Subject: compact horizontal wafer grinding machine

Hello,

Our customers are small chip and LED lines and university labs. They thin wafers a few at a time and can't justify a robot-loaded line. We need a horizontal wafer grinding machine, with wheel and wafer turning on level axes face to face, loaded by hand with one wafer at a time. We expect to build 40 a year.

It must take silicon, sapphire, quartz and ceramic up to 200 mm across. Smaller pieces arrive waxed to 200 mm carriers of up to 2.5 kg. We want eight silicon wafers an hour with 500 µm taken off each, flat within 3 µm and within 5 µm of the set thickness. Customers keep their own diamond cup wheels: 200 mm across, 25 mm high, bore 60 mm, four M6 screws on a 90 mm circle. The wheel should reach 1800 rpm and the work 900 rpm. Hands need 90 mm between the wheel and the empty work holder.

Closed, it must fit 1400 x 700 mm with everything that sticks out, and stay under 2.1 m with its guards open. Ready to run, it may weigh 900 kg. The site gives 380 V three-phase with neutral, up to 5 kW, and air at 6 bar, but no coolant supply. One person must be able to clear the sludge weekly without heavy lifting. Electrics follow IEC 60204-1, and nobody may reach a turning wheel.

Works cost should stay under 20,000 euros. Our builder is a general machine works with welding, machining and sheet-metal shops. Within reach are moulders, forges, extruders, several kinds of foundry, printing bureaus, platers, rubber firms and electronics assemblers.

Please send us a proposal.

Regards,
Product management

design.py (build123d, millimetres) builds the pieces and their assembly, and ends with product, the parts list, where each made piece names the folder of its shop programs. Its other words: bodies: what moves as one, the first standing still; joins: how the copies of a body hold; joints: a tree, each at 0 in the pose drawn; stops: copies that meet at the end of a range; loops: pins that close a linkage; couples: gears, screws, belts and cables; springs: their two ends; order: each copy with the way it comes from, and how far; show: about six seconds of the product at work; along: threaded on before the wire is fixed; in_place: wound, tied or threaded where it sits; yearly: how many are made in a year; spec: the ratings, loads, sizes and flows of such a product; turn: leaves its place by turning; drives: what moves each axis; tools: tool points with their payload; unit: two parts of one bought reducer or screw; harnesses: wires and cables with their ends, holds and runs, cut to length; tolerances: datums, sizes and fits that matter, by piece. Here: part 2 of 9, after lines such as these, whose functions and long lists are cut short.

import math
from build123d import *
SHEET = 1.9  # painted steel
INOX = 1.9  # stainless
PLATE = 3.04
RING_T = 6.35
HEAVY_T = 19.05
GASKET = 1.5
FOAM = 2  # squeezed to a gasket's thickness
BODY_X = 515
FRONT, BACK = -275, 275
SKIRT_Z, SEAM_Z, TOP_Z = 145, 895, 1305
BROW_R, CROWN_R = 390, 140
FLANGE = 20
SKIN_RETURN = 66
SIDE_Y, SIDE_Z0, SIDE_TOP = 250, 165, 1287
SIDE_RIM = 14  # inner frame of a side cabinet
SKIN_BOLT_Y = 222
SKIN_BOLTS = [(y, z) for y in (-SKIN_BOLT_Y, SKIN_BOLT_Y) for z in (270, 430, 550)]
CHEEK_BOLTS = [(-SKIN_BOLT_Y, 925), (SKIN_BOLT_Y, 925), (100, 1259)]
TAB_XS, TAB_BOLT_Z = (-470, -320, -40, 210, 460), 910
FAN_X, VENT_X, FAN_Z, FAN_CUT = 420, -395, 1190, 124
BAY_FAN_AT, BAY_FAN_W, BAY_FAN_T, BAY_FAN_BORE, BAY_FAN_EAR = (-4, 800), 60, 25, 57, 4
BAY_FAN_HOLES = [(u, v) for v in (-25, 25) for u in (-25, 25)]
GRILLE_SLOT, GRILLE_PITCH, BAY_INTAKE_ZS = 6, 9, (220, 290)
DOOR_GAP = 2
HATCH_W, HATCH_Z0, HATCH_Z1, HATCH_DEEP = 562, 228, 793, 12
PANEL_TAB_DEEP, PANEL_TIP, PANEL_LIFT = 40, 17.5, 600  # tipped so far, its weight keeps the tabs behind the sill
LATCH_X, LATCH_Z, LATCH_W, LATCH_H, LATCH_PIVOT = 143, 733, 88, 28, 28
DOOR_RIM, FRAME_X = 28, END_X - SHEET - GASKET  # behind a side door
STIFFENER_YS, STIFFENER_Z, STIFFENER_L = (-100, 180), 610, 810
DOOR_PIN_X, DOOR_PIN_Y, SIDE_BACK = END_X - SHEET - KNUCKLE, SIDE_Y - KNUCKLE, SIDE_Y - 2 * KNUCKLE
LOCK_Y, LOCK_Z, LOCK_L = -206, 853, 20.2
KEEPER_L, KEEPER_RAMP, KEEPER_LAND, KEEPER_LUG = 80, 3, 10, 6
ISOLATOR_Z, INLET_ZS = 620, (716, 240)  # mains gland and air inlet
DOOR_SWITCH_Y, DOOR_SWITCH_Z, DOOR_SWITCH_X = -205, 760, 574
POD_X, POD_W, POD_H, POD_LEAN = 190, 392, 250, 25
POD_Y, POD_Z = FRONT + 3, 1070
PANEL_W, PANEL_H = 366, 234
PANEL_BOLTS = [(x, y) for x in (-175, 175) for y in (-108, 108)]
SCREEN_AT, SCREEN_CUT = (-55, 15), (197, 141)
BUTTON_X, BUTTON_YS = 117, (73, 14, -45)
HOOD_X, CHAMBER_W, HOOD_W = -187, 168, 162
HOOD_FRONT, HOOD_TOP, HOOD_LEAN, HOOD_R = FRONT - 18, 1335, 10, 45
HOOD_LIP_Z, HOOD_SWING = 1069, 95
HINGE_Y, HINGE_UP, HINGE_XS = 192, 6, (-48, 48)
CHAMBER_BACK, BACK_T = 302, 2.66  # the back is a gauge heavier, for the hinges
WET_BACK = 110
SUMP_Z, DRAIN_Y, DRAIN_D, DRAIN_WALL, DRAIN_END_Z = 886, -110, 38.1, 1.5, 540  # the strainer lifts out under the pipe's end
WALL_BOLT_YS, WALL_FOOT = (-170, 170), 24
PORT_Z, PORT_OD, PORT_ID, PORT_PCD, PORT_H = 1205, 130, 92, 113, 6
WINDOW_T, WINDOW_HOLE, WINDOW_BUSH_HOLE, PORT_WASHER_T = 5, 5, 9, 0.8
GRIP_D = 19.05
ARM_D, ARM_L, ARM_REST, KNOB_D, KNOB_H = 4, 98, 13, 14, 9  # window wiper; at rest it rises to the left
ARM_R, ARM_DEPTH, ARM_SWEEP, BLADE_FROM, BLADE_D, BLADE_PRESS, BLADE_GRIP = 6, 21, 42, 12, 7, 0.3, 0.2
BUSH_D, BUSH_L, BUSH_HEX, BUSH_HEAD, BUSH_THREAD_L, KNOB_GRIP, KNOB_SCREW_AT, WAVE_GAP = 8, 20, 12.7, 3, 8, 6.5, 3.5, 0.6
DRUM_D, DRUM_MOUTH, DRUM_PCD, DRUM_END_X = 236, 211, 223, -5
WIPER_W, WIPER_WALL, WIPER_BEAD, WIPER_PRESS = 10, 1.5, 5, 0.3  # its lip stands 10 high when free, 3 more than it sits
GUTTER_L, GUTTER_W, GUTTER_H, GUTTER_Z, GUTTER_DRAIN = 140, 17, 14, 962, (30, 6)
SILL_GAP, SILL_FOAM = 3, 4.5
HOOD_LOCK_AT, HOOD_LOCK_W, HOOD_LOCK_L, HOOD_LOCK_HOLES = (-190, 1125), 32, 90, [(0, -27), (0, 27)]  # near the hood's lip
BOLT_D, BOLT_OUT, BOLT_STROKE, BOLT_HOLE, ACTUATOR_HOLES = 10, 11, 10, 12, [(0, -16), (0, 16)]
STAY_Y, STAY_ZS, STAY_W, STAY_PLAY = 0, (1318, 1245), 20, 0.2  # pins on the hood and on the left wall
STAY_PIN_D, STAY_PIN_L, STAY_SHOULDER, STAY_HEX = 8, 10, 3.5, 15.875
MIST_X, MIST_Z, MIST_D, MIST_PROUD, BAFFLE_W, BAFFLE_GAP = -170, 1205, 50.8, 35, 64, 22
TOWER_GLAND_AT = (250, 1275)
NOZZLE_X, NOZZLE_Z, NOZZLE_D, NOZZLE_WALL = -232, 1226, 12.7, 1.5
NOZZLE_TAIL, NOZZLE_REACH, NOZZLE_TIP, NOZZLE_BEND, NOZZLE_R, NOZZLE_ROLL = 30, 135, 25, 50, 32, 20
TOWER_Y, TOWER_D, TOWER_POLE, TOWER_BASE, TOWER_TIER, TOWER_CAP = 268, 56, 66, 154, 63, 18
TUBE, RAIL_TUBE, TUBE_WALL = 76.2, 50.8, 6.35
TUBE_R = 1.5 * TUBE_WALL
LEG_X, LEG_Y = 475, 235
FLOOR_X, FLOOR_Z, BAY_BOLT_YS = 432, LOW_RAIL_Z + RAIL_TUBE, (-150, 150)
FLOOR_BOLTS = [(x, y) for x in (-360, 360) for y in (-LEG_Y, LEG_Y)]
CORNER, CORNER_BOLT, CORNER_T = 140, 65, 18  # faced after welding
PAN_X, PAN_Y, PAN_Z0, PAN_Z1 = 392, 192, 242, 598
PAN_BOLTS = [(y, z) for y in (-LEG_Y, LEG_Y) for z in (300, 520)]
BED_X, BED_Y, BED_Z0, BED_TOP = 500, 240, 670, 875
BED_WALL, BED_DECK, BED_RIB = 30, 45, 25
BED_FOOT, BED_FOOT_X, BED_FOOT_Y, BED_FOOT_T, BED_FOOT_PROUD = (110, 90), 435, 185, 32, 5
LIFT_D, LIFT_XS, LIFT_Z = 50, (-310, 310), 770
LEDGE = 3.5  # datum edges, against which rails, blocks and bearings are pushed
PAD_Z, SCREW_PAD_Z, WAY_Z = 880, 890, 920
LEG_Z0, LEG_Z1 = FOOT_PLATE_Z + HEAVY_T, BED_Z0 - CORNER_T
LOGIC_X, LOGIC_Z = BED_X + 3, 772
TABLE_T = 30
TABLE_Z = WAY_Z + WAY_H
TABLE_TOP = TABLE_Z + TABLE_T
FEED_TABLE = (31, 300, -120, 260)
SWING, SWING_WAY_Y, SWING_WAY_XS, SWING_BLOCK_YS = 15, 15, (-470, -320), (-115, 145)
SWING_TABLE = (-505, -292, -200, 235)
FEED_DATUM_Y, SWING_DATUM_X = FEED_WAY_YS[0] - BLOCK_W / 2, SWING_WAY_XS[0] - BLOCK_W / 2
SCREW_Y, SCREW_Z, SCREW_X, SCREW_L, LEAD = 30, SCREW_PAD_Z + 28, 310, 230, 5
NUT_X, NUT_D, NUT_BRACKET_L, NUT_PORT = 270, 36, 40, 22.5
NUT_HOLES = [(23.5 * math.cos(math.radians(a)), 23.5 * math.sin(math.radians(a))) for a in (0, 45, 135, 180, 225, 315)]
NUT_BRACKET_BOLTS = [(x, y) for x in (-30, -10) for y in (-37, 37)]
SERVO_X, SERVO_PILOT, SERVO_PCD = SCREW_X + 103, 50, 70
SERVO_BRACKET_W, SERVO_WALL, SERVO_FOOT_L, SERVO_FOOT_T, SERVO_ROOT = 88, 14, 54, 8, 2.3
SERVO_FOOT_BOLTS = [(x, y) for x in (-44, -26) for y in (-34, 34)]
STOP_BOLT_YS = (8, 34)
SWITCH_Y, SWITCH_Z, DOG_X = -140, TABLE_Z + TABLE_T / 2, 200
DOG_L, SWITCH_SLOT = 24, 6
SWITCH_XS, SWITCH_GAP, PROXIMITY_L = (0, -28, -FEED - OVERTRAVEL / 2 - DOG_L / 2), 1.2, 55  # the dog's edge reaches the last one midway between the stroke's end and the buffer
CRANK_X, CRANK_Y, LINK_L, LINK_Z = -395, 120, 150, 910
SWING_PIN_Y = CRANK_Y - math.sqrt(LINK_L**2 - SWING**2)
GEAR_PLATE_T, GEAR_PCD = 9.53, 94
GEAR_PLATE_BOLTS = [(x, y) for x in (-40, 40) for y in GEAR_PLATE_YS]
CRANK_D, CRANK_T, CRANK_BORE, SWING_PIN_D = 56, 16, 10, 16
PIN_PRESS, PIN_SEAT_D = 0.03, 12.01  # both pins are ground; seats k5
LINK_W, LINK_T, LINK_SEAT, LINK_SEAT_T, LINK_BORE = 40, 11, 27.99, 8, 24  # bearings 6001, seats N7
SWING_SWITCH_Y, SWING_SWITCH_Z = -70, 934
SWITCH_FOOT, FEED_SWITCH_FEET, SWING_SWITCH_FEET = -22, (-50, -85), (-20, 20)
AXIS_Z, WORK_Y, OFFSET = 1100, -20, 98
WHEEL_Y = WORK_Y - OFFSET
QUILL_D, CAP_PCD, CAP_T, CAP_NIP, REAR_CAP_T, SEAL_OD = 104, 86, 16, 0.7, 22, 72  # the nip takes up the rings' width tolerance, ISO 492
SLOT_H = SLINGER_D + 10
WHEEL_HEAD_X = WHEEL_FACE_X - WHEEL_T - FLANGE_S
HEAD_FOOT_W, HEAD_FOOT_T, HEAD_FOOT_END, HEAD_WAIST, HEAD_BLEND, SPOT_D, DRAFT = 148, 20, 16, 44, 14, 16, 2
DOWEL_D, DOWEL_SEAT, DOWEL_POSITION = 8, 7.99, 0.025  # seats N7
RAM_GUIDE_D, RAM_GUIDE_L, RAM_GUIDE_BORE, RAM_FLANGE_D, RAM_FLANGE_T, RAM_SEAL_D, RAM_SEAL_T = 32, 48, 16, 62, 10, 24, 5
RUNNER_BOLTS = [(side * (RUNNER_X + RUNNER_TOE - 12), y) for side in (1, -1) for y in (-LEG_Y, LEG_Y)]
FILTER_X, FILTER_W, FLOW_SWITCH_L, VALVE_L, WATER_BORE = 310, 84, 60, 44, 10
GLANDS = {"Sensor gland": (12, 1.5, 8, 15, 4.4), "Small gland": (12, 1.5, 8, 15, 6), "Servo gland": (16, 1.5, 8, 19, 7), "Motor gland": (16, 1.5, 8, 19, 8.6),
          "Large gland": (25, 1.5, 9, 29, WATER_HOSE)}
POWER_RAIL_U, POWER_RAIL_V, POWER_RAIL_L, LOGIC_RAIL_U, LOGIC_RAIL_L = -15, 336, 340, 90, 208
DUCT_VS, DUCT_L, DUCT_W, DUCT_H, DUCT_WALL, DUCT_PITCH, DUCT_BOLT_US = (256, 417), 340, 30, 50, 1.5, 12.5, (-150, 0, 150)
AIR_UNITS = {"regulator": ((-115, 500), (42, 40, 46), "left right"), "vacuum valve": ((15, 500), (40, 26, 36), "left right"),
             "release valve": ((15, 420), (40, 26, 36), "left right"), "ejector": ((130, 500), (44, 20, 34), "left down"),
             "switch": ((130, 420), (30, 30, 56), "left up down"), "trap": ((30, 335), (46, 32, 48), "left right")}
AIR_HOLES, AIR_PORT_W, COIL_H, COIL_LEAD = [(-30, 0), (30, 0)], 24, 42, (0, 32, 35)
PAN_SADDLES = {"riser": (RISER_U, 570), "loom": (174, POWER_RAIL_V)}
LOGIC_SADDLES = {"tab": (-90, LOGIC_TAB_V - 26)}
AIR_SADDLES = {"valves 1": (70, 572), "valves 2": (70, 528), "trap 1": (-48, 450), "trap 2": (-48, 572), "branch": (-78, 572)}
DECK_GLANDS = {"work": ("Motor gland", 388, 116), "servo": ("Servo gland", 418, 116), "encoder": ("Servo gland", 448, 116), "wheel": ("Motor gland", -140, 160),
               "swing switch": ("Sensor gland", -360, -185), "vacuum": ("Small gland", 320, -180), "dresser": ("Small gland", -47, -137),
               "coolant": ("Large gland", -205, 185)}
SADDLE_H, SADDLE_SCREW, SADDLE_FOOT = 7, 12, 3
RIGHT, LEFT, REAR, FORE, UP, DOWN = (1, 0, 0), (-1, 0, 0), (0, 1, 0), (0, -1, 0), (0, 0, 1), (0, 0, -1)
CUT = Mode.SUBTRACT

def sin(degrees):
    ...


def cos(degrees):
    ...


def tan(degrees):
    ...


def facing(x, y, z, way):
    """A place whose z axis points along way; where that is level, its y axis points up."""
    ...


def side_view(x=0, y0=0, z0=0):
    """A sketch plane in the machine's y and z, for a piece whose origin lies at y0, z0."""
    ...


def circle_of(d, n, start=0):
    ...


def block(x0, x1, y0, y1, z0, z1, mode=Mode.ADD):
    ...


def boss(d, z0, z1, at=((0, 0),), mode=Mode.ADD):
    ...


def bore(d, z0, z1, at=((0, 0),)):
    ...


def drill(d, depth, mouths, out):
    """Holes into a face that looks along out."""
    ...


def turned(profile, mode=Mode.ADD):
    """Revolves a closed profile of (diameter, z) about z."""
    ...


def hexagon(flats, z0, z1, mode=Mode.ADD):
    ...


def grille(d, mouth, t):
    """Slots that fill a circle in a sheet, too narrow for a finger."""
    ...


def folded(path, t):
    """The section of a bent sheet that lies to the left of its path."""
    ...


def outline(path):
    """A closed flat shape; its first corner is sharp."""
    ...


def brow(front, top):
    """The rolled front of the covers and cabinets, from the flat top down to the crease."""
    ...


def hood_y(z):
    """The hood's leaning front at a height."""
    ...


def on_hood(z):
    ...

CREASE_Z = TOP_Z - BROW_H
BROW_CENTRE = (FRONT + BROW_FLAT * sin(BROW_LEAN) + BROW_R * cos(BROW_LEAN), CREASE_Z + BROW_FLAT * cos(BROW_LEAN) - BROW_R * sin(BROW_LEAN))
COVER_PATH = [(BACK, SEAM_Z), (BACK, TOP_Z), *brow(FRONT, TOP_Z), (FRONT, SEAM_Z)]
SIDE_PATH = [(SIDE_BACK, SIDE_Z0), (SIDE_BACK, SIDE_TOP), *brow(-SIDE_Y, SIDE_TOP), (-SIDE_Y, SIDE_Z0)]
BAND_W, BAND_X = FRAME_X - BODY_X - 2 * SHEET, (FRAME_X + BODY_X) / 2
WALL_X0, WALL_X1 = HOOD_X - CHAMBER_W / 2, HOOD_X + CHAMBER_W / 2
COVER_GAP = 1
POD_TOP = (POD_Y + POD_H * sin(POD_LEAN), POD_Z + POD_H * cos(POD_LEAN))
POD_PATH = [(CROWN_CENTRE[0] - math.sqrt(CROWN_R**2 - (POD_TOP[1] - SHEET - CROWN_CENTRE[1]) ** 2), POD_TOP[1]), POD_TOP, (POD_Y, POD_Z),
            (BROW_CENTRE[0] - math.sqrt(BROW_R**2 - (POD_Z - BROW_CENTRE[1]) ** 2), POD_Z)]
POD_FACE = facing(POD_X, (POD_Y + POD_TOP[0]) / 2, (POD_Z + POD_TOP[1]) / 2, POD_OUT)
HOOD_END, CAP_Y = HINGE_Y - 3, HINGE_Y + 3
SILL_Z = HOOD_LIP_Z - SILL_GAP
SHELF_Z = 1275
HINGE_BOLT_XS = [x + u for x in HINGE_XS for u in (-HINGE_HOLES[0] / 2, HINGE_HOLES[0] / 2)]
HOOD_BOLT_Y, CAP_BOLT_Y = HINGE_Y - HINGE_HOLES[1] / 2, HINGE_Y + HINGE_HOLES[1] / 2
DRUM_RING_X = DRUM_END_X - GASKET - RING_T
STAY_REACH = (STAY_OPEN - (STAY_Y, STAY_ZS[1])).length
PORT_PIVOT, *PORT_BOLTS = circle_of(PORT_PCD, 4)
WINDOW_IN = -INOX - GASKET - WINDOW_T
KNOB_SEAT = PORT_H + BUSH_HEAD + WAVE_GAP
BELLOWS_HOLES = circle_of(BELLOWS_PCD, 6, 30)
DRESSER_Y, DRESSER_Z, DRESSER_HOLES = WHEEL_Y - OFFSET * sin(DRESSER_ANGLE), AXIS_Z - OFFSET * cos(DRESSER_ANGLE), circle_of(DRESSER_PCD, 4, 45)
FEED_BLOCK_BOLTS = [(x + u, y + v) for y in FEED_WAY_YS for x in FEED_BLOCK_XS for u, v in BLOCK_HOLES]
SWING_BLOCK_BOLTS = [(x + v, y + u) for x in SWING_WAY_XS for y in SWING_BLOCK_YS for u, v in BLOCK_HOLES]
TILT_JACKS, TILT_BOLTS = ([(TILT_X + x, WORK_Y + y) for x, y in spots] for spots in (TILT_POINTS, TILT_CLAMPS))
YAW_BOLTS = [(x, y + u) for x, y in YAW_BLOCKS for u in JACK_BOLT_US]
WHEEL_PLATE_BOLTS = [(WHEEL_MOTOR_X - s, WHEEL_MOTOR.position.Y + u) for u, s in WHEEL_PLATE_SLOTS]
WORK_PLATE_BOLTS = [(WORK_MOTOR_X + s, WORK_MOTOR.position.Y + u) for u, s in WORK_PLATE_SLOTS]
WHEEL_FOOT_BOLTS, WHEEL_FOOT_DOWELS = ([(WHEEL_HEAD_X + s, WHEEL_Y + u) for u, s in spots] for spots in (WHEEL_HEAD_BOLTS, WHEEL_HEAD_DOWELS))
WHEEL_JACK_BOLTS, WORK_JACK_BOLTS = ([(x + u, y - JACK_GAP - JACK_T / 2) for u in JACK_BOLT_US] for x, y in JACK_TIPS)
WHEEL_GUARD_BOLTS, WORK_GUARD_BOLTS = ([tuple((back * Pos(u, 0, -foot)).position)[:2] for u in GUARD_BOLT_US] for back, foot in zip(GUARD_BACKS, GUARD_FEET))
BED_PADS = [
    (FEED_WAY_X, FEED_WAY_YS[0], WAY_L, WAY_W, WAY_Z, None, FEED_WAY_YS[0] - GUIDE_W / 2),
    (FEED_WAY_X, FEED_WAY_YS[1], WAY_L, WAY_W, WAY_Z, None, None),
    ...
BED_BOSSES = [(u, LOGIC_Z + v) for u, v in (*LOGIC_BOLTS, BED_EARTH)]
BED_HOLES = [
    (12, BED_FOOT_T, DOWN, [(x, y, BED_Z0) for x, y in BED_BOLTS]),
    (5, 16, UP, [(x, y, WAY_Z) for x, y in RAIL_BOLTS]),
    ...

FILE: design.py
DUCT_BOLTS = [(POWER_RAIL_U + u, v) for v in DUCT_VS for u in DUCT_BOLT_US]
PAN_SADDLE_BOLTS, LOGIC_SADDLE_BOLTS, AIR_SADDLE_BOLTS = ([(u, v + SADDLE_SCREW) for u, v in spots.values()] for spots in (PAN_SADDLES, LOGIC_SADDLES, AIR_SADDLES))
AIR_BOLTS = [(x + u, y + v) for (x, y), size, sides in AIR_UNITS.values() for u, v in AIR_HOLES]


# Skins, covers and control pod

def skin(top_flange):
    """A lower skin with its face on y = 0; the returns at its ends show as the step to the side cabinets."""
    high = SEAM_Z - SKIRT_Z
    with BuildPart() as sheet:
        with BuildSketch(Plane.XY.offset(2 * SHEET)):
            add(folded([(-BODY_X, SKIN_RETURN), (-BODY_X, 0), (BODY_X, 0), (BODY_X, SKIN_RETURN)], SHEET))
        extrude(amount=high - (4 if top_flange else 2) * SHEET)
        with BuildSketch(Plane.YZ):
            add(folded([(FLANGE, high)] * top_flange + [(0, high), (0, 0), (FLANGE, 0)], SHEET))
        extrude(amount=BODY_X - 2 * SHEET, both=True)
        drill(6.6, 2 * BODY_X, [(BODY_X, y - FRONT, z - SKIRT_Z) for y, z in SKIN_BOLTS if y < 0], RIGHT)
    return sheet.part


def make_front_skin():
    with BuildPart() as front:
        add(skin(True))
        block(-HATCH_W / 2, HATCH_W / 2, 0, SHEET, HATCH_Z0 - SKIRT_Z, HATCH_Z1 - SKIRT_Z, CUT)
    return front.part


def make_rear_skin():
    return skin(False)


def make_front_panel():
    """Stands on the sill by its plain lower edge."""
    half, high = HATCH_W / 2 - 1, HATCH_Z1 - HATCH_Z0 - DOOR_GAP
    with BuildPart() as panel:
        with BuildSketch():
            add(folded([(-half, HATCH_DEEP), (-half, 0), (half, 0), (half, HATCH_DEEP)], SHEET))
        extrude(amount=high - 2 * SHEET)
        with BuildSketch(Plane.YZ):
            add(folded([(HATCH_DEEP, high), (0, high), (0, 0)], SHEET))
        extrude(amount=half - 2 * SHEET, both=True)
        with BuildSketch(Plane.XZ):
            with Locations((-LATCH_X, LATCH_Z - HATCH_Z0), (LATCH_X, LATCH_Z - HATCH_Z0)):
                Rectangle(LATCH_W - 5.6, LATCH_H - 3.6)
        extrude(amount=-SHEET, mode=CUT)
    return panel.part


def make_panel_tab():  # hooks behind the sill
    with BuildPart() as tab:
        with BuildSketch():
            RectangleRounded(50, 2 * PANEL_TAB_DEEP, 5)
        extrude(amount=SHEET)
    return tab.part


def make_header():  # stops the panel and takes the latch cams
    with BuildPart() as header:
        with BuildSketch(Plane.YZ):
            add(folded([(SHEET, 2), (HATCH_DEEP, 2), (HATCH_DEEP, -20)], SHEET))
        extrude(amount=HATCH_W / 2 - 10, both=True)
    return header.part


def cover(x0, x1, vent_x):
    with BuildPart() as sheet:
        with BuildSketch(side_view(x0, 0, SEAM_Z)):
            add(folded([*COVER_PATH, (FRONT + FLANGE, SEAM_Z)], SHEET))
        extrude(amount=x1 - x0)
        with Locations((vent_x, BACK, FAN_Z - SEAM_Z)):
            Box(FAN_CUT, 4 * SHEET, FAN_CUT, mode=CUT)
        drill(6.6, SHEET, [(x, BACK, TAB_BOLT_Z - SEAM_Z) for x in TAB_XS if x0 < x < x1], REAR)
    return sheet.part


def make_left_cover():
    return cover(SHEET - BODY_X, WALL_X0 - COVER_GAP, VENT_X)


def make_right_cover():
    with BuildPart() as right:
        add(cover(WALL_X1 + COVER_GAP, BODY_X - SHEET, FAN_X))
        with BuildSketch(side_view(POD_X, 0, SEAM_Z)):  # window under the pod
            add(outline([(BROW_CENTRE[0] - r * cos(a), BROW_CENTRE[1] + r * sin(a)) for r, a in ((BROW_R - 10, 18), (BROW_R + 40, 18), (BROW_R + 40, 52), (BROW_R - 10, 52))]))
        extrude(amount=PANEL_W / 2 - 5, both=True, mode=CUT)
    return right.part


def side_opening(lugs):
    """The way from a side cabinet into the body, with a lug at each screw."""
    with BuildSketch() as opening:
        add(outline(SIDE_PATH))
        offset(amount=-SIDE_RIM, kind=Kind.INTERSECTION)
        with Locations((0, FLOOR_Z + SHEET)):
            Rectangle(2 * SIDE_Y, FLOOR_Z, align=(Align.CENTER, Align.MAX), mode=CUT)
        for y, z in lugs:
            upright = abs(y) < SKIN_BOLT_Y
            with Locations((y, z + 15) if upright else (y + math.copysign(15, y), z)):
                SlotCenterToCenter(30, 24, rotation=90 * upright, mode=CUT)
    return opening.sketch


def make_cover_cheek():
    with BuildPart() as cheek:
        with BuildSketch(side_view(0, 0, SEAM_Z)):
            add(outline(COVER_PATH))
            add(side_opening(CHEEK_BOLTS), mode=CUT)
            with Locations(*CHEEK_BOLTS):
                Circle(6.4 / 2, mode=CUT)  # clinch nuts M5
        extrude(amount=SHEET / 2, both=True)
    return cheek.part


def make_cover_tab():
    with BuildPart() as tab:
        with BuildSketch():
            with Locations((0, -15)):
                RectangleRounded(40, 52, 3)
        extrude(amount=RING_T)
        bore(5, 0, RING_T)
    return tab.part


def make_pod():
    with BuildPart() as pod:
        with BuildSketch(side_view(0, POD_Y, POD_Z)):
            add(folded(POD_PATH, SHEET))
        extrude(amount=POD_W / 2 - SHEET, both=True)
        with BuildSketch(Plane(Pos(-POD_X, -POD_Y, -POD_Z) * POD_FACE)):
            RectangleRounded(PANEL_W - 34, PANEL_H - 34, 6)
            with Locations(*PANEL_BOLTS):
                Circle(5.4 / 2)  # clinch nuts M4
        extrude(amount=-SHEET, mode=CUT)
    return pod.part


def make_pod_cheek():
    with BuildPart() as cheek:
        with BuildSketch(side_view(0, POD_Y, POD_Z)):
            add(outline([POD_PATH[0], (*POD_TOP, 2 * SHEET), (POD_Y, POD_Z, 2 * SHEET), (POD_PATH[0][0], POD_Z)]))
            add(outline(COVER_PATH), mode=CUT)
        extrude(amount=SHEET / 2, both=True)
    return cheek.part


def make_control_plate():
    with BuildPart() as plate:
        with BuildSketch():
            RectangleRounded(PANEL_W, PANEL_H, 6)
            with Locations(SCREEN_AT):
                Rectangle(*SCREEN_CUT, mode=CUT)
            with Locations(*[(BUTTON_X, y) for y in BUTTON_YS]):
                Circle(22.5 / 2, mode=CUT)  # 22 mm control devices
            with Locations(*PANEL_BOLTS):
                Circle(4.5 / 2, mode=CUT)
        extrude(amount=PLATE)
    return plate.part


# Side cabinets

def side_rim(outer, inner):
    """A band along a side cabinet's edge, between two insets."""
    with BuildSketch() as opening:
        add(outline(SIDE_PATH))
        offset(amount=-inner, kind=Kind.INTERSECTION)
    with BuildSketch() as rim:
        add(outline(SIDE_PATH))
        if outer:
            offset(amount=-outer, kind=Kind.INTERSECTION)
        add(opening.sketch, mode=CUT)
    return rim.sketch


def make_cabinet_band():
    with BuildPart() as band:
        with BuildSketch(side_view(0, 0, SIDE_Z0)):
            add(folded(SIDE_PATH[1:], SHEET))
        extrude(amount=BAND_W / 2, both=True)
    return band.part


def cabinet_back(holes):
    """Back and floor of a side cabinet; cooling air comes in through the floor."""
    with BuildPart() as back:
        with BuildSketch(side_view(0, 0, SIDE_Z0)):
            add(folded([(SHEET - SIDE_Y, SIDE_Z0), (SIDE_BACK, SIDE_Z0), (SIDE_BACK, SIDE_TOP - SHEET)], SHEET))
        extrude(amount=BAND_W / 2, both=True)
        with BuildSketch():
            with GridLocations(1, 16, 1, 26):
                SlotOverall(56, 6)
        extrude(amount=SHEET, mode=CUT)
        for d, x, z in holes:
            drill(d, SHEET, [(x, SIDE_BACK, z - SIDE_Z0)], REAR)
    return back.part


def make_right_cabinet_back():  # isolator, mains gland, and the fan and air intake of the drives' bay
    x, z = BAY_FAN_AT
    with BuildPart() as back:
        add(cabinet_back([(22.5, 0, ISOLATOR_Z), (20.5, 0, INLET_ZS[0]), *[(4.5, x + u, z + v) for u, v in BAY_FAN_HOLES]]))
        for height in (z, *BAY_INTAKE_ZS):
            grille(BAY_FAN_BORE, facing(x, SIDE_BACK, height - SIDE_Z0, REAR), SHEET)
    return back.part


def make_left_cabinet_back():  # air inlet
    return cabinet_back([(20.5, 0, INLET_ZS[1])])


def make_inner_frame():
    with BuildPart() as frame:
        with BuildSketch(side_view(0, 0, SIDE_Z0)):
            add(outline(SIDE_PATH))
            add(side_opening(SKIN_BOLTS + CHEEK_BOLTS), mode=CUT)
            with Locations(*SKIN_BOLTS, *CHEEK_BOLTS):
                Circle(6 / 2, mode=CUT)
        extrude(amount=SHEET / 2, both=True)
    return frame.part


def make_door_frame():
    with BuildPart() as frame:
        with BuildSketch(side_view(0, 0, SIDE_Z0)):
            add(side_rim(0, DOOR_RIM))
        extrude(amount=SHEET / 2, both=True)
    return frame.part


def make_door_seal():
    with BuildPart() as seal:
        with BuildSketch(side_view(0, 0, SIDE_Z0)):
            add(side_rim(12, 22))
        extrude(amount=FOAM / 2, both=True)
    return seal.part


def make_side_door():
    """The whole end face; it reaches past the cabinet's back and hides the hinges."""
    with BuildPart() as door:
        with BuildSketch(side_view(0, 0, SIDE_Z0)):
            add(outline([(SIDE_Y, SIDE_Z0), (SIDE_Y, SIDE_TOP), *SIDE_PATH[2:]]))
        extrude(amount=SHEET / 2, both=True)
        with BuildSketch(side_view(0, 0, SIDE_Z0)):  # cam lock 19, two flats
            with Locations((LOCK_Y, LOCK_Z)):
                Circle(19.2 / 2)
                Rectangle(20, 16.2, mode=Mode.INTERSECT)
        extrude(amount=SHEET, both=True, mode=CUT)
    return door.part


def sheet_angle(leg, deep, length):
    """An angle whose leg lies on x = 0 and whose web stands toward -x."""
    with BuildPart() as angle:
        with BuildSketch():
            add(folded([(0, -leg), (0, 0), (-deep, 0)], SHEET))
        extrude(amount=length / 2, both=True)
    return angle.part


def make_door_stiffener():
    return sheet_angle(20, 13, STIFFENER_L)


def make_door_keeper():
    """The lock's cam climbs its ramp from below and draws the door onto its seal; the lug over the cam keeps a locked door on its pins."""
    land, half = 2 * SHEET + GASKET - LOCK_L, KEEPER_L / 2
    with BuildPart() as keeper:
        add(sheet_angle(20, KEEPER_LUG - land, KEEPER_L))
        with BuildSketch(Plane.XZ):
            add(outline([(land + KEEPER_RAMP, -half), (land, -KEEPER_LAND), (land, KEEPER_LAND), (land - KEEPER_LUG, KEEPER_LAND), (land - KEEPER_LUG, -half)]))
        extrude(amount=SHEET, both=True, mode=CUT)
    return keeper.part


def make_left_door_keeper():
    with BuildPart() as keeper:
        add(make_door_keeper())
        mirror(about=Plane.YZ, mode=Mode.REPLACE)
    return keeper.part


def make_interlock_bracket():  # carries a door's safety switch
    return sheet_angle(SIDE_Y - SHEET + DOOR_SWITCH_Y + 12, 22, 44)


# Wet chamber and hood

def make_chamber_pan():
    """Front, sloping floor and back of the wet room."""
    path = [(hood_y(SILL_Z) + FLANGE, SILL_Z), (hood_y(SILL_Z), SILL_Z), (HOOD_FRONT, CREASE_Z), (HOOD_FRONT, SEAM_Z + 4),
            (DRAIN_Y - 32, SUMP_Z), (DRAIN_Y + 32, SUMP_Z), (WET_BACK, SUMP_Z + 20), (WET_BACK, SHELF_Z - 32), (CAP_Y + INOX, SHELF_Z)]
    with BuildPart() as pan:
        with BuildSketch(side_view(0, 0, PAD_Z)):
            add(folded(path, INOX))
        extrude(amount=CHAMBER_W / 2 - INOX, both=True)
        bore(DRAIN_D + 0.2, 0, 20, [(0, DRAIN_Y)])
        drill(NOZZLE_D + 0.2, INOX, [(NOZZLE_X - HOOD_X, WET_BACK, NOZZLE_Z - PAD_Z)], REAR)
        grille(MIST_D - 5, facing(MIST_X - HOOD_X, WET_BACK, MIST_Z - PAD_Z, REAR), INOX)
    return pan.part


def make_chamber_back():
    """The fixed end of the stainless band; it carries the hinges and the tower."""
    with BuildPart() as back:
        with BuildSketch(side_view(0, 0, HOOD_TOP)):
            add(folded([(BACK + 1, SEAM_Z + 1), (CHAMBER_BACK, SEAM_Z + 1), (CHAMBER_BACK, HOOD_TOP), (CAP_Y, HOOD_TOP), (CAP_Y, SHELF_Z + INOX)], BACK_T))
        extrude(amount=CHAMBER_W / 2 - INOX, both=True)
        bore(20.5, 0, -BACK_T, [(0, TOWER_Y)])
        bore(5.5, 0, -BACK_T, [(x, CAP_BOLT_Y) for x in HINGE_BOLT_XS])
        drill(MIST_D + 0.2, BACK_T, [(MIST_X - HOOD_X, CHAMBER_BACK, MIST_Z - HOOD_TOP)], REAR)
    return back.part


def chamber_wall(side):
    """A side wall with its outer face on x = 0 and its foot turned outward; its top follows the covers."""
    foot, low = WALL_BOLT_YS[-1] + 25, PAD_Z + 2 * INOX
    with BuildPart() as wall:
        with BuildSketch(side_view(0, 0, PAD_Z)):
            add(outline([(BACK, CREASE_Z), (BACK, TOP_Z), *brow(FRONT, TOP_Z)]))
            add(outline([(-BED_Y, low), (BED_Y, low), (BED_Y + 10, SEAM_Z + 1), (CHAMBER_BACK, SEAM_Z + 1, 2 * BACK_T), (CHAMBER_BACK, HOOD_TOP, 2 * BACK_T),
                         (CAP_Y, HOOD_TOP, 2 * BACK_T), (CAP_Y, SILL_Z), (hood_y(SILL_Z), SILL_Z, 2 * INOX), (HOOD_FRONT, CREASE_Z),
                         (HOOD_FRONT, SEAM_Z + 1, 2 * INOX), (-BED_Y - 10, SEAM_Z + 1)]))
            with Locations(((WET_BACK + BACK) / 2, AXIS_Z - 15)):  # air for the motors passes behind the wet room
                RectangleRounded(BACK - WET_BACK - 30, 240, 15, mode=CUT)
            if side < 0:
                with Locations((WHEEL_Y, AXIS_Z)):
                    SlotOverall(SLOT_H + 2 * SWING, SLOT_H, mode=CUT)
                with Locations((WHEEL_Y, GUTTER_Z + INOX + GUTTER_DRAIN[1] / 2)):
                    SlotOverall(*GUTTER_DRAIN, mode=CUT)
                with Locations((STAY_Y, STAY_ZS[1])):
                    Circle(5.2 / 2, mode=CUT)
            else:
                with Locations((WORK_Y, AXIS_Z)):
                    Circle(DRUM_D / 2 - INOX, mode=CUT)
                with Locations((DRESSER_Y, DRESSER_Z)):
                    Circle(RAM_GUIDE_D / 2 + 0.5, mode=CUT)
                with Locations(HOOD_LOCK_AT):
                    Circle(BOLT_HOLE / 2, mode=CUT)
                with Locations(TOWER_GLAND_AT):
                    Circle(12.3 / 2, mode=CUT)
        extrude(amount=-side * INOX)
        with BuildSketch(Plane.XZ):
            add(folded([(-side * INOX, 10), (-side * INOX, 0), (side * WALL_FOOT, 0)][::side], INOX))
        extrude(amount=foot, both=True)
        bore(7, 0, INOX, [(side * WALL_FOOT / 2, y) for y in WALL_BOLT_YS])
    return wall.part


def make_left_chamber_wall():
    return chamber_wall(-1)


def make_right_chamber_wall():
    return chamber_wall(1)


def flat_ring(od, inner, t, hole=0, holes=()):
    with BuildPart() as ring:
        with BuildSketch():
            Circle(od / 2)
            Circle(inner / 2, mode=CUT)
        extrude(amount=t)
        if holes:
            bore(hole, 0, t, holes)
    return ring.part


def make_drum():  # receives the retracted chuck
    return flat_ring(DRUM_D, DRUM_D - 2 * INOX, DRUM_RING_X - WALL_X1)


def make_drum_ring():
    return flat_ring(DRUM_D, DRUM_MOUTH, RING_T, 4, circle_of(DRUM_PCD, 6))


def make_drum_gasket():
    return flat_ring(DRUM_D, DRUM_MOUTH, GASKET, 4.5, circle_of(DRUM_PCD, 6))


def make_drum_cover():
    return flat_ring(DRUM_D, QUILL_D + 6, PLATE, 4.5, circle_of(DRUM_PCD, 6) + BELLOWS_HOLES)


def make_drain_pipe():
    return flat_ring(DRAIN_D, DRAIN_D - 2 * DRAIN_WALL, SUMP_Z + INOX - DRAIN_END_Z)


def make_mist_pipe():
    """From the grille in the wet room to the machine's back, where it takes the cuff of an extractor's hose."""
    return flat_ring(MIST_D, MIST_D - 2 * DRAIN_WALL, CHAMBER_BACK + MIST_PROUD - WET_BACK)


def make_mist_baffle():
    """Hangs before the grille, so that spray drips back and only mist is drawn off."""
    roof = MIST_D / 2 + 4
    with BuildPart() as baffle:
        with BuildSketch(Plane.YZ):
            add(folded([(0, roof), (-BAFFLE_GAP, roof), (-BAFFLE_GAP, -MIST_D)], INOX))
        extrude(amount=BAFFLE_W / 2, both=True)
    return baffle.part


def make_nozzle():
    """Comes through the back of the wet room and aims at the top of the grinding arc, from where the water runs down it."""
    with BuildPart() as nozzle:
        with BuildLine(Plane.YZ):
            FilletPolyline((NOZZLE_TAIL, 0), (-NOZZLE_REACH, 0), (-NOZZLE_REACH - NOZZLE_TIP * cos(NOZZLE_BEND), -NOZZLE_TIP * sin(NOZZLE_BEND)), radius=NOZZLE_R)
        with BuildSketch(Plane.ZX.offset(NOZZLE_TAIL)):
            Circle(NOZZLE_D / 2)
            Circle(NOZZLE_D / 2 - NOZZLE_WALL, mode=CUT)
        sweep()
    return nozzle.part


def make_wiper():
    """Its groove snaps over the slot's edge, from the wet room. The splash shield slides on its lip, which leads the water back into the slot."""
    r, tip, back = SLOT_H / 2, WALL_X0 - WHEEL_HEAD_X - PLATE + WIPER_PRESS, -INOX - WIPER_WALL
    with BuildPart() as wiper:
        with BuildSketch(Plane.YZ):
            add(outline([(r, 0), (r + WIPER_W, 0), (r + WIPER_W, WIPER_WALL), (r, tip), (r - WIPER_WALL, tip), (r + WIPER_W - 3, WIPER_WALL), (r - WIPER_WALL, WIPER_WALL),
                         (r - WIPER_WALL, back), (r + WIPER_BEAD, back), (r + WIPER_BEAD, -INOX), (r, -INOX)]))
        with BuildSketch(mode=Mode.PRIVATE) as slot:
            SlotCenterToCenter(2 * SWING, SLOT_H)
        sweep(path=slot.sketch.wire())
    return wiper.part


def make_gutter():
    """Hangs on the wall at x = 0, under the splash shield, and leads what passes the wiper back into the wet room; its corners are welded."""
    half = GUTTER_L / 2
    with BuildPart() as gutter:
        with BuildSketch(Plane.YZ):
            add(folded([(-half, GUTTER_H), (-half, 0), (half, 0), (half, GUTTER_H)], INOX))
        extrude(amount=2 * INOX - GUTTER_W)
        with BuildSketch(Plane.XZ):
            add(folded([(-GUTTER_W, GUTTER_H), (-GUTTER_W, 0), (0, 0)], INOX))
        extrude(amount=half - 2 * INOX, both=True)
    return gutter.part


def make_sill_gasket():  # the hood's edge sinks into it by 33%
    with BuildPart() as gasket:
        with BuildSketch():
            Rectangle(HOOD_W, FLANGE - 2)
        extrude(amount=SILL_FOAM)
    return gasket.part


def make_tower_plate():  # tapped for the tower and the hinges
    with BuildPart() as plate:
        with BuildSketch():
            with Locations((0, (CAP_Y + CHAMBER_BACK) / 2 - TOWER_Y)):
                Rectangle(CHAMBER_W - 2 * INOX, CHAMBER_BACK - CAP_Y - 11)
        extrude(amount=-RING_T)
        bore(20, 0, -RING_T)
        bore(5, 0, -RING_T, [(x, CAP_BOLT_Y - TOWER_Y) for x in HINGE_BOLT_XS])
    return plate.part


def make_hood():
    lip = HOOD_LIP_Z + INOX * sin(HOOD_LEAN)
    with BuildPart() as hood:
        with BuildSketch(side_view(0, HINGE_Y, HOOD_TOP)):
            add(folded([(HOOD_END, HOOD_TOP), (hood_y(HOOD_TOP), HOOD_TOP, HOOD_R), (hood_y(lip), lip)], INOX))
        extrude(amount=HOOD_W / 2 - INOX, both=True)
        with Locations(Pos(-HOOD_X, -HINGE_Y, -HOOD_TOP) * on_hood(PORT_Z)):
            bore(PORT_ID, 0, -INOX)
            bore(4.5, 0, -INOX, PORT_BOLTS)
            bore(BUSH_D + 0.5, 0, -INOX, [PORT_PIVOT])
        bore(5.5, 0, -INOX, [(x, HOOD_BOLT_Y - HINGE_Y) for x in HINGE_BOLT_XS])
    return hood.part


def hood_side(*lug):
    """Its lower edge hangs inside the chamber's wall, so that it drips into the wet room."""
    with BuildPart() as cheek:
        with BuildSketch(side_view(0, HINGE_Y, HOOD_TOP)):
            add(outline([(HOOD_END, HOOD_TOP), (hood_y(HOOD_TOP), HOOD_TOP, HOOD_R), (hood_y(HOOD_LIP_Z), HOOD_LIP_Z), (-240, HOOD_LIP_Z, 5), *lug,
                         (-150, 1240, 120), (-20, 1268, 60), (110, 1268, 20), (HOOD_END, 1295, 5)]))
        extrude(amount=INOX / 2, both=True)
    return cheek.part


def make_hood_cheek():
    """The hood's right cheek; the lock's bolt passes through its lug."""
    y, z = HOOD_LOCK_AT
    with BuildPart() as cheek:
        add(hood_side((y + 18, z - 33, 10)))
        drill(BOLT_HOLE, INOX, [(INOX / 2, y - HINGE_Y, z - HOOD_TOP)], RIGHT)
    return cheek.part


def make_stay_cheek():
    """The hood's left cheek."""
    with BuildPart() as cheek:
        add(hood_side())
        drill(5.2, INOX, [(INOX / 2, STAY_Y - HINGE_Y, STAY_ZS[0] - HOOD_TOP)], RIGHT)
    return cheek.part


def make_hood_stay():
    """Hangs by its eye from the hood; the end of its slot meets the wall's pin when the hood is fully open."""
    near, far, wide = STAY_ZS[0] - STAY_ZS[1] - 3, STAY_REACH - STAY_PLAY / 2, STAY_PIN_D + STAY_PLAY
    with BuildPart() as stay:
        with BuildSketch():
            SlotCenterPoint((far / 2, 0), (far, 0), STAY_W)
            Circle(wide / 2, mode=CUT)
            SlotCenterPoint(((near + far) / 2, 0), (far, 0), wide, mode=CUT)
        extrude(amount=PLATE / 2, both=True)
    return stay.part


def make_hood_stay_pin():
    with BuildPart() as pin:
        boss(STAY_PIN_D, 0, STAY_SHOULDER)
        hexagon(STAY_HEX, STAY_SHOULDER, STAY_PIN_L)
        bore(5, 0, STAY_PIN_L)
    return pin.part


def make_hood_stay_spacer():
    return flat_ring(STAY_W + 4, 5.2, PLATE)


def make_hinge_bar():
    with BuildPart() as bar:
        with BuildSketch():
            Rectangle(HOOD_W - 2 * INOX, 2 * (HOOD_END - HOOD_BOLT_Y))
        extrude(amount=-RING_T)
        bore(5, 0, -RING_T, [(x, 0) for x in HINGE_BOLT_XS])
    return bar.part


def make_hood_grip():
    with BuildPart() as grip:
        Cylinder(GRIP_D / 2, HOOD_W)
        chamfer(grip.edges().filter_by(GeomType.CIRCLE), 1.5)
    return grip.part


def make_porthole_ring():
    with BuildPart() as ring:
        turned([(PORT_ID, 0), (PORT_OD, 0), (PORT_OD, PORT_H - 1.5), (PORT_OD - 3, PORT_H), (PORT_ID + 6, PORT_H), (PORT_ID, PORT_H - 3)])
        bore(4.5, 0, PORT_H, PORT_BOLTS)
        bore(BUSH_D + 0.5, 0, PORT_H, [PORT_PIVOT])
    return ring.part


def make_window():
    """Lies inside the hood, so that a fragment of the wheel presses it onto its seat."""
    with BuildPart() as window:
        boss(PORT_OD, 0, WINDOW_T)
        bore(WINDOW_HOLE, 0, WINDOW_T, PORT_BOLTS)
        bore(WINDOW_BUSH_HOLE, 0, WINDOW_T, [PORT_PIVOT])
    return window.part


def make_window_gasket():
    with BuildPart() as gasket:
        add(flat_ring(PORT_OD, PORT_ID, GASKET, 4.5, PORT_BOLTS))
        bore(BUSH_D + 0.5, 0, GASKET, [PORT_PIVOT])
    return gasket.part


def make_wiper_bush():
    """A hollow bolt: it clamps the porthole as the screws do, and bears the wiper's arm."""
    with BuildPart() as bush:
        boss(BUSH_D, 0, -BUSH_L)
        chamfer(bush.edges().sort_by(Axis.Z)[0], 0.7)
        hexagon(BUSH_HEX, 0, BUSH_HEAD)
        bore(ARM_D + 0.1, BUSH_HEAD, -BUSH_L)
    return bush.part


def make_wiper_arm():
    """Spindle and arm in one rod; z = 0 is the hood's face."""
    top = KNOB_SEAT + KNOB_GRIP
    with BuildPart() as arm:
        with BuildLine(Plane.XZ):
            FilletPolyline((0, top), (0, -ARM_DEPTH), (ARM_L, -ARM_DEPTH), radius=ARM_R)
        with BuildSketch(Plane.XY.offset(top)):
            Circle(ARM_D / 2)
        sweep()
    return arm.part


def make_wiper_blade():
    """The wave washer under the knob draws its lip onto the window."""
    tip = ARM_DEPTH + WINDOW_IN + BLADE_PRESS
    with BuildPart() as blade:
        with BuildSketch(Plane.YZ):
            Circle(BLADE_D / 2)
            add(outline([(1.5, 0), (0.5, tip), (-0.5, tip), (-1.5, 0)]))
            Circle((ARM_D - BLADE_GRIP) / 2, mode=CUT)
        extrude(amount=ARM_L - BLADE_FROM)
    return blade.part


def make_wiper_knob():
    with BuildPart() as knob:
        boss(KNOB_D, 0, KNOB_H)
        chamfer(knob.edges().sort_by(Axis.Z)[-1], 1)
        bore(ARM_D, 0, KNOB_GRIP + 0.5)
        drill(3, KNOB_D / 2, [(0, -KNOB_D / 2, KNOB_SCREW_AT)], FORE)
    return knob.part


# Stand and bed

def box_tube(w, h, length):
    with BuildPart() as tube:
        with BuildSketch():
            RectangleRounded(w, h, TUBE_R)
            RectangleRounded(w - 2 * TUBE_WALL, h - 2 * TUBE_WALL, TUBE_R - TUBE_WALL, mode=CUT)
        extrude(amount=length / 2, both=True)
    return tube.part


def make_leg():
    """Tapped for the skins on its outer face (+x) and for a mounting pan on its inner one; it suits any corner."""
    mid = (LEG_Z0 + LEG_Z1) / 2
    with BuildPart() as leg:
        add(box_tube(TUBE, TUBE, LEG_Z1 - LEG_Z0))
        drill(5, TUBE_WALL, [(TUBE / 2, math.copysign(LEG_Y, y) - y, z - mid) for y, z in SKIN_BOLTS], RIGHT)
        drill(6, TUBE_WALL, [(-TUBE / 2, 0, z - mid) for y, z in PAN_BOLTS if y > 0], LEFT)
    return leg.part


def make_low_rail():
    with BuildPart() as rail:
        add(box_tube(RAIL_TUBE, RAIL_TUBE, 2 * LEG_X - TUBE))
        drill(5, TUBE_WALL, [(0, RAIL_TUBE / 2, x) for x, y in FLOOR_BOLTS if y > 0], REAR)
        drill(6, TUBE_WALL, [(0, RAIL_TUBE / 2, x) for x, y in RUNNER_BOLTS if y > 0], REAR)
    return rail.part

def make_top_rail():
    with BuildPart() as rail:
        add(box_tube(RAIL_TUBE, RAIL_TUBE, 2 * LEG_X - TUBE))
        drill(6, TUBE_WALL, [(-RAIL_TUBE / 2, 0, FILTER_X + u) for u in (-55, 55)], LEFT)
    return rail.part


def make_low_tie():
    with BuildPart() as tie:
        add(box_tube(RAIL_TUBE, RAIL_TUBE, 2 * LEG_Y - TUBE))
        drill(5, TUBE_WALL, [(0, RAIL_TUBE / 2, y) for y in BAY_BOLT_YS], REAR)
    return tie.part


def make_top_tie():
    with BuildPart() as tie:
        add(box_tube(RAIL_TUBE, RAIL_TUBE, 2 * LEG_Y - TUBE))
        drill(4, TUBE_WALL, [(0, -RAIL_TUBE / 2, 0)], FORE)  # vents it for welding
    return tie.part


def make_foot_plate():
    with BuildPart() as plate:
        with BuildSketch():
            RectangleRounded(TUBE, TUBE, TUBE_R)
        extrude(amount=HEAVY_T)
        bore(20, 0, HEAVY_T)
    return plate.part


def make_corner_plate():
    """Caps a leg and reaches inward (-x, -y) under the bed's foot."""
    with BuildPart() as plate:
        with BuildSketch():
            with Locations(((TUBE - CORNER) / 2, (TUBE - CORNER) / 2)):
                RectangleRounded(CORNER, CORNER, TUBE_R)
        extrude(amount=CORNER_T)
        bore(14, 0, CORNER_T, [(-CORNER_BOLT, -CORNER_BOLT)])
    return plate.part


def make_floor_plate():
    with BuildPart() as floor:
        with BuildSketch():
            Rectangle(2 * FLOOR_X, BACK - FRONT - 16)
            with Locations(*[(side * (HATCH_W / 2 - 2), FRONT) for side in (-1, 1)]):  # room for the front panel's returns
                Rectangle(8, 2 * HATCH_DEEP + 2, mode=CUT)
        extrude(amount=SHEET)
        bore(6.6, 0, SHEET, FLOOR_BOLTS)
        bore(8, 0, SHEET, RUNNER_BOLTS)
    return floor.part


def make_bay_floor():
    """Closes the bay between two legs from below; its origin lies over the middle of the tie."""
    with BuildPart() as floor:
        block(FLOOR_X + 1 - LEG_X, BODY_X - 2 - LEG_X, -PAN_Y, PAN_Y, 0, SHEET)
        bore(6.6, 0, SHEET, [(0, y) for y in BAY_BOLT_YS])
    return floor.part


def bed_casting(stock=0):
    """A ribbed box, open below, with that much stock on its pads and feet; its origin is the middle of the feet's plane."""
    top = BED_TOP - BED_Z0
    cell_l, cell_w = (2 * BED_X - 2 * BED_WALL - 3 * BED_RIB) / 4, BED_Y - BED_WALL - BED_RIB / 2
    with BuildPart() as bed:
        with BuildSketch(Plane.XY.offset(BED_FOOT_PROUD)):
            RectangleRounded(2 * BED_X, 2 * BED_Y, 20)
        extrude(amount=top - BED_FOOT_PROUD)
        fillet(bed.edges().group_by(Axis.Z)[-1], 6)
        with BuildSketch():  # eight cells between the ribs
            with GridLocations(cell_l + BED_RIB, cell_w + BED_RIB, 4, 2):
                RectangleRounded(cell_l, cell_w, 15)
        extrude(amount=top - BED_DECK, mode=CUT)
        fillet(bed.edges().filter_by_position(Axis.Z, top - BED_DECK - 0.1, top - BED_DECK + 0.1), 10)
        with BuildSketch(Plane.XY.offset(-stock)):  # feet
            with GridLocations(2 * BED_FOOT_X, 2 * BED_FOOT_Y, 2, 2):
                RectangleRounded(*BED_FOOT, 15)
        extrude(amount=BED_FOOT_T + stock)
        for x, y, long, wide, z, *datum in BED_PADS:
            with BuildSketch(Plane.XY.offset(top)):
                with Locations((x, y)):
                    RectangleRounded(long, wide, 5)
            extrude(amount=z - BED_TOP + LEDGE * any(datum) + stock)
        deck = bed.faces().filter_by(Axis.Z).sort_by(SortBy.AREA)[-1]
        fillet([edge for root in deck.inner_wires() for edge in root.edges()], 3)
        with BuildSketch(side_view(BED_X, 0, BED_Z0)):  # bosses for the logic plate and the earth stud
            with Locations(*BED_BOSSES):
                Circle(11)
        extrude(amount=LOGIC_X - BED_X + stock)
        drill(LIFT_D, 2 * BED_Y, [(x, BED_Y, LIFT_Z - BED_Z0) for x in LIFT_XS], REAR)  # lifting bars pass through
        with BuildSketch(Plane.XY.offset(top)):  # the gearmotor and the drain pass through the deck
            with Locations((CRANK_X, CRANK_Y)):
                RectangleRounded(90, 90, 10)
            with Locations((HOOD_X, DRAIN_Y)):
                Circle(27)
        extrude(amount=-BED_DECK, mode=CUT)
    return bed.part


def pad_seat(x, y, long, wide, z, datum_x, datum_y):
    """The corners of what is milled off a pad, beside its datum edge."""
    return (datum_x or x - long / 2 - 2, datum_y or y - wide / 2 - 2, z - BED_Z0), (x + long / 2 + 2, y + wide / 2 + 2, z - BED_Z0 + 3 * LEDGE)


def make_bed():
    with BuildPart() as bed:
        add(bed_casting())
        for pad in BED_PADS:
            if any(pad[-2:]):
                (x0, y0, z0), (x1, y1, z1) = pad_seat(*pad)
                block(x0, x1, y0, y1, z0, z1, CUT)
        for d, depth, out, mouths in BED_HOLES:
            drill(d, depth, [(x, y, z - BED_Z0) for x, y, z in mouths], out)
        for gland, x, y in DECK_GLANDS.values():
            bore(GLANDS[gland][0], PAD_Z - BED_Z0, BED_TOP - BED_DECK - BED_Z0, [(x, y)])
    return bed.part


# Slides

def table(sizes, block_bolts, tapped, blind, datum_x=None, datum_y=None):
    """A ground iron plate with a datum edge for the master rail's blocks; its origin is the middle of the face that lies on them."""
    x0, x1, y0, y1 = sizes
    with BuildPart() as plate:
        with BuildSketch(Plane.XY.offset(-LEDGE)):
            RectangleRounded(x1 - x0, y1 - y0, 6)
        extrude(amount=TABLE_T + LEDGE)
        with Locations(table_place(sizes, 0).inverse()):
            block(datum_x or x0, x1, datum_y or y0, y1, -LEDGE, 0, CUT)
            bore(5.5, 0, TABLE_T, block_bolts)
            bore(10, TABLE_T - 10, TABLE_T, block_bolts)
            bore(8, 0, TABLE_T, tapped)
            bore(5, TABLE_T - 16, TABLE_T, blind)
    return plate.part


def table_place(sizes, z=TABLE_Z):
    return Pos((sizes[0] + sizes[1]) / 2, (sizes[2] + sizes[3]) / 2, z)


def make_feed_table():
    bracket = [(NUT_X + x, SCREW_Y + y) for x, y in NUT_BRACKET_BOLTS]
    with BuildPart() as feed:
        add(table(FEED_TABLE, FEED_BLOCK_BOLTS, TILT_BOLTS + WORK_PLATE_BOLTS, WORK_JACK_BOLTS + YAW_BOLTS + WORK_GUARD_BOLTS, datum_y=FEED_DATUM_Y))
        with Locations(table_place(FEED_TABLE, 0).inverse()):
            bore(9, 0, TABLE_T, bracket)
            bore(15, TABLE_T - 10, TABLE_T, bracket)
            drill(4, 14, [(DOG_X + u, FEED_TABLE[2], TABLE_T / 2) for u in (-6, 6)], FORE)
            drill(5, 14, [(FEED_TABLE[1], WORK_Y + u, TABLE_T / 2) for u in (-10, 10)], RIGHT)
    return feed.part


def make_swing_table():
    with BuildPart() as swing:
        add(table(SWING_TABLE, SWING_BLOCK_BOLTS, WHEEL_FOOT_BOLTS + WHEEL_PLATE_BOLTS, WHEEL_JACK_BOLTS + WHEEL_GUARD_BOLTS, datum_x=SWING_DATUM_X))
        with Locations(table_place(SWING_TABLE, 0).inverse()):
            bore(SWING_PIN_D, 0, TABLE_T, [(CRANK_X, SWING_PIN_Y)])
            bore(DOWEL_SEAT, 0, TABLE_T, WHEEL_FOOT_DOWELS)
    return swing.part


def make_nut_bracket():
    """Its origin is on the screw's axis, at the face that takes the nut's flange."""
    top = TABLE_Z - SCREW_Z
    with BuildPart() as bracket:
        block(-NUT_BRACKET_L, 0, -48, 48, -24, top)
        chamfer(bracket.edges().filter_by(Axis.X).group_by(Axis.Z)[0], 10)
        drill(NUT_D, NUT_BRACKET_L, [(0, 0, 0)], RIGHT)
        drill(6, 16, [(0, y, z) for y, z in NUT_HOLES], RIGHT)
        bore(8, top, top - 20, NUT_BRACKET_BOLTS)
    return bracket.part


def make_servo_bracket():
    """Its origin is on the screw's axis, at the motor's face."""
    low = PAD_Z - SCREW_Z
    instep = low + SERVO_FOOT_T
    with BuildPart() as bracket:
        with BuildSketch(Plane.XZ):
            add(outline([(0, low), (0, 32), (-SERVO_WALL, 32), (-SERVO_WALL, instep, SERVO_ROOT), (-SERVO_FOOT_L, instep), (-SERVO_FOOT_L, low)]))
        extrude(amount=SERVO_BRACKET_W / 2, both=True)
        drill(SERVO_PILOT, SERVO_WALL, [(0, 0, 0)], RIGHT)
        drill(5, SERVO_WALL, [(0, y, z) for y, z in circle_of(SERVO_PCD, 4, 45)], RIGHT)
        bore(6.6, low, instep, SERVO_FOOT_BOLTS)
    return bracket.part


def make_stop_block():
    with BuildPart() as stop:
        block(-10, 10, -10, 42, 0, 38)
        drill(4, 20, [(10, 0, SCREW_Z - SCREW_PAD_Z)], RIGHT)
        bore(6.6, 0, 38, [(0, y) for y in STOP_BOLT_YS])
    return stop.part


def make_switch_dog():
    with BuildPart() as dog:
        block(-DOG_L / 2, DOG_L / 2, -10, 10, 0, 8)
        bore(4.5, 0, 8, [(-6, 0), (6, 0)])
        bore(8, 3.5, 8, [(-6, 0), (6, 0)])
    return dog.part


def switch_bracket(xs, z, feet):
    """An angle whose upright looks toward +y from y = 0."""
    x0, x1 = min(*xs, *feet) - 14, max(*xs, *feet) + 14
    with BuildPart() as bracket:
        with BuildSketch(side_view(x0)):
            add(folded([(-36, 0), (0, 0), (0, z + 13)], PLATE))
        extrude(amount=x1 - x0)
        with BuildSketch(Plane.XZ):  # each switch is set along its slot
            with Locations(*[(x, z) for x in xs]):
                SlotCenterToCenter(SWITCH_SLOT, 12.5)
        extrude(amount=PLATE, mode=CUT)
        bore(6.6, 0, PLATE, [(x, SWITCH_FOOT) for x in feet])
    return bracket.part


def make_feed_switch_bracket():
    return switch_bracket(SWITCH_XS, SWITCH_Z - PAD_Z, FEED_SWITCH_FEET)


def make_swing_switch_bracket():
    return switch_bracket([0], SWING_SWITCH_Z - PAD_Z, SWING_SWITCH_FEET)


def make_gearmotor_plate():
    with BuildPart() as plate:
        with BuildSketch():
            RectangleRounded(104, 144, 6)
        extrude(amount=GEAR_PLATE_T)
        bore(34.5, 0, GEAR_PLATE_T)
        bore(5.5, 0, GEAR_PLATE_T, circle_of(GEAR_PCD, 4, 45))
        bore(6.6, 0, GEAR_PLATE_T, GEAR_PLATE_BOLTS)
    return plate.part


def make_crank():
    with BuildPart() as crank:
        boss(CRANK_D, 0, CRANK_T)
        chamfer(crank.edges().filter_by(GeomType.CIRCLE), 1)
        bore(CRANK_BORE, 0, CRANK_T, [(0, 0), (SWING, 0)])
        drill(6, CRANK_D / 2, [(-CRANK_D / 2, 0, CRANK_T / 2)], LEFT)  # set screw, on the shaft's flat
    return crank.part


def make_crank_pin():
    """Its head clamps the bearing's inner ring onto the shim."""
    long, shank = LINK_SEAT_T + CRANK_T, CRANK_BORE + PIN_PRESS
    with BuildPart() as pin:
        turned([(0, 3), (15, 3), (16, 2.5), (16, 0), (PIN_SEAT_D, 0), (PIN_SEAT_D, -LINK_SEAT_T), (11.4, -LINK_SEAT_T - 0.6), (shank, -LINK_SEAT_T - 0.6), (shank, 1.5 - long),
                (CRANK_BORE - 1, -long), (0, -long)])
    return pin.part


def make_swing_pin():
    """Pressed into the table from above; its tip enters the link's bearing."""
    shoulder, shank, neck = LINK_Z + LINK_SEAT_T - TABLE_TOP, SWING_PIN_D + PIN_PRESS, SWING_PIN_D - 0.4
    tip = shoulder - LINK_SEAT_T - 1
    with BuildPart() as pin:
        turned([(0, 3), (19, 3), (20, 2.5), (20, 0), (shank, 0), (shank, -TABLE_T), (neck, -TABLE_T - 1), (neck, shoulder), (PIN_SEAT_D, shoulder), (PIN_SEAT_D, tip + 1), (11, tip), (0, tip)])
    return pin.part


def make_link():
    ends = [(0, 0), (LINK_L, 0)]
    with BuildPart() as link:
        with BuildSketch():
            with Locations((LINK_L / 2, 0)):
                SlotCenterToCenter(LINK_L, LINK_W)
        extrude(amount=LINK_T)
        bore(LINK_SEAT, 0, LINK_SEAT_T, ends)
        bore(LINK_BORE, LINK_SEAT_T, LINK_T, ends)
    return link.part


# Spindles

def drafted_plan(half, z0, z1):
    """The plan of a casting that is parted on x = 0: both ends lean in from there."""
    lean = half * tan(DRAFT)
    return outline([(0, z0), (half, z0 + lean), (half, z1 - lean), (0, z1), (-half, z1 - lean), (-half, z0 + lean)])
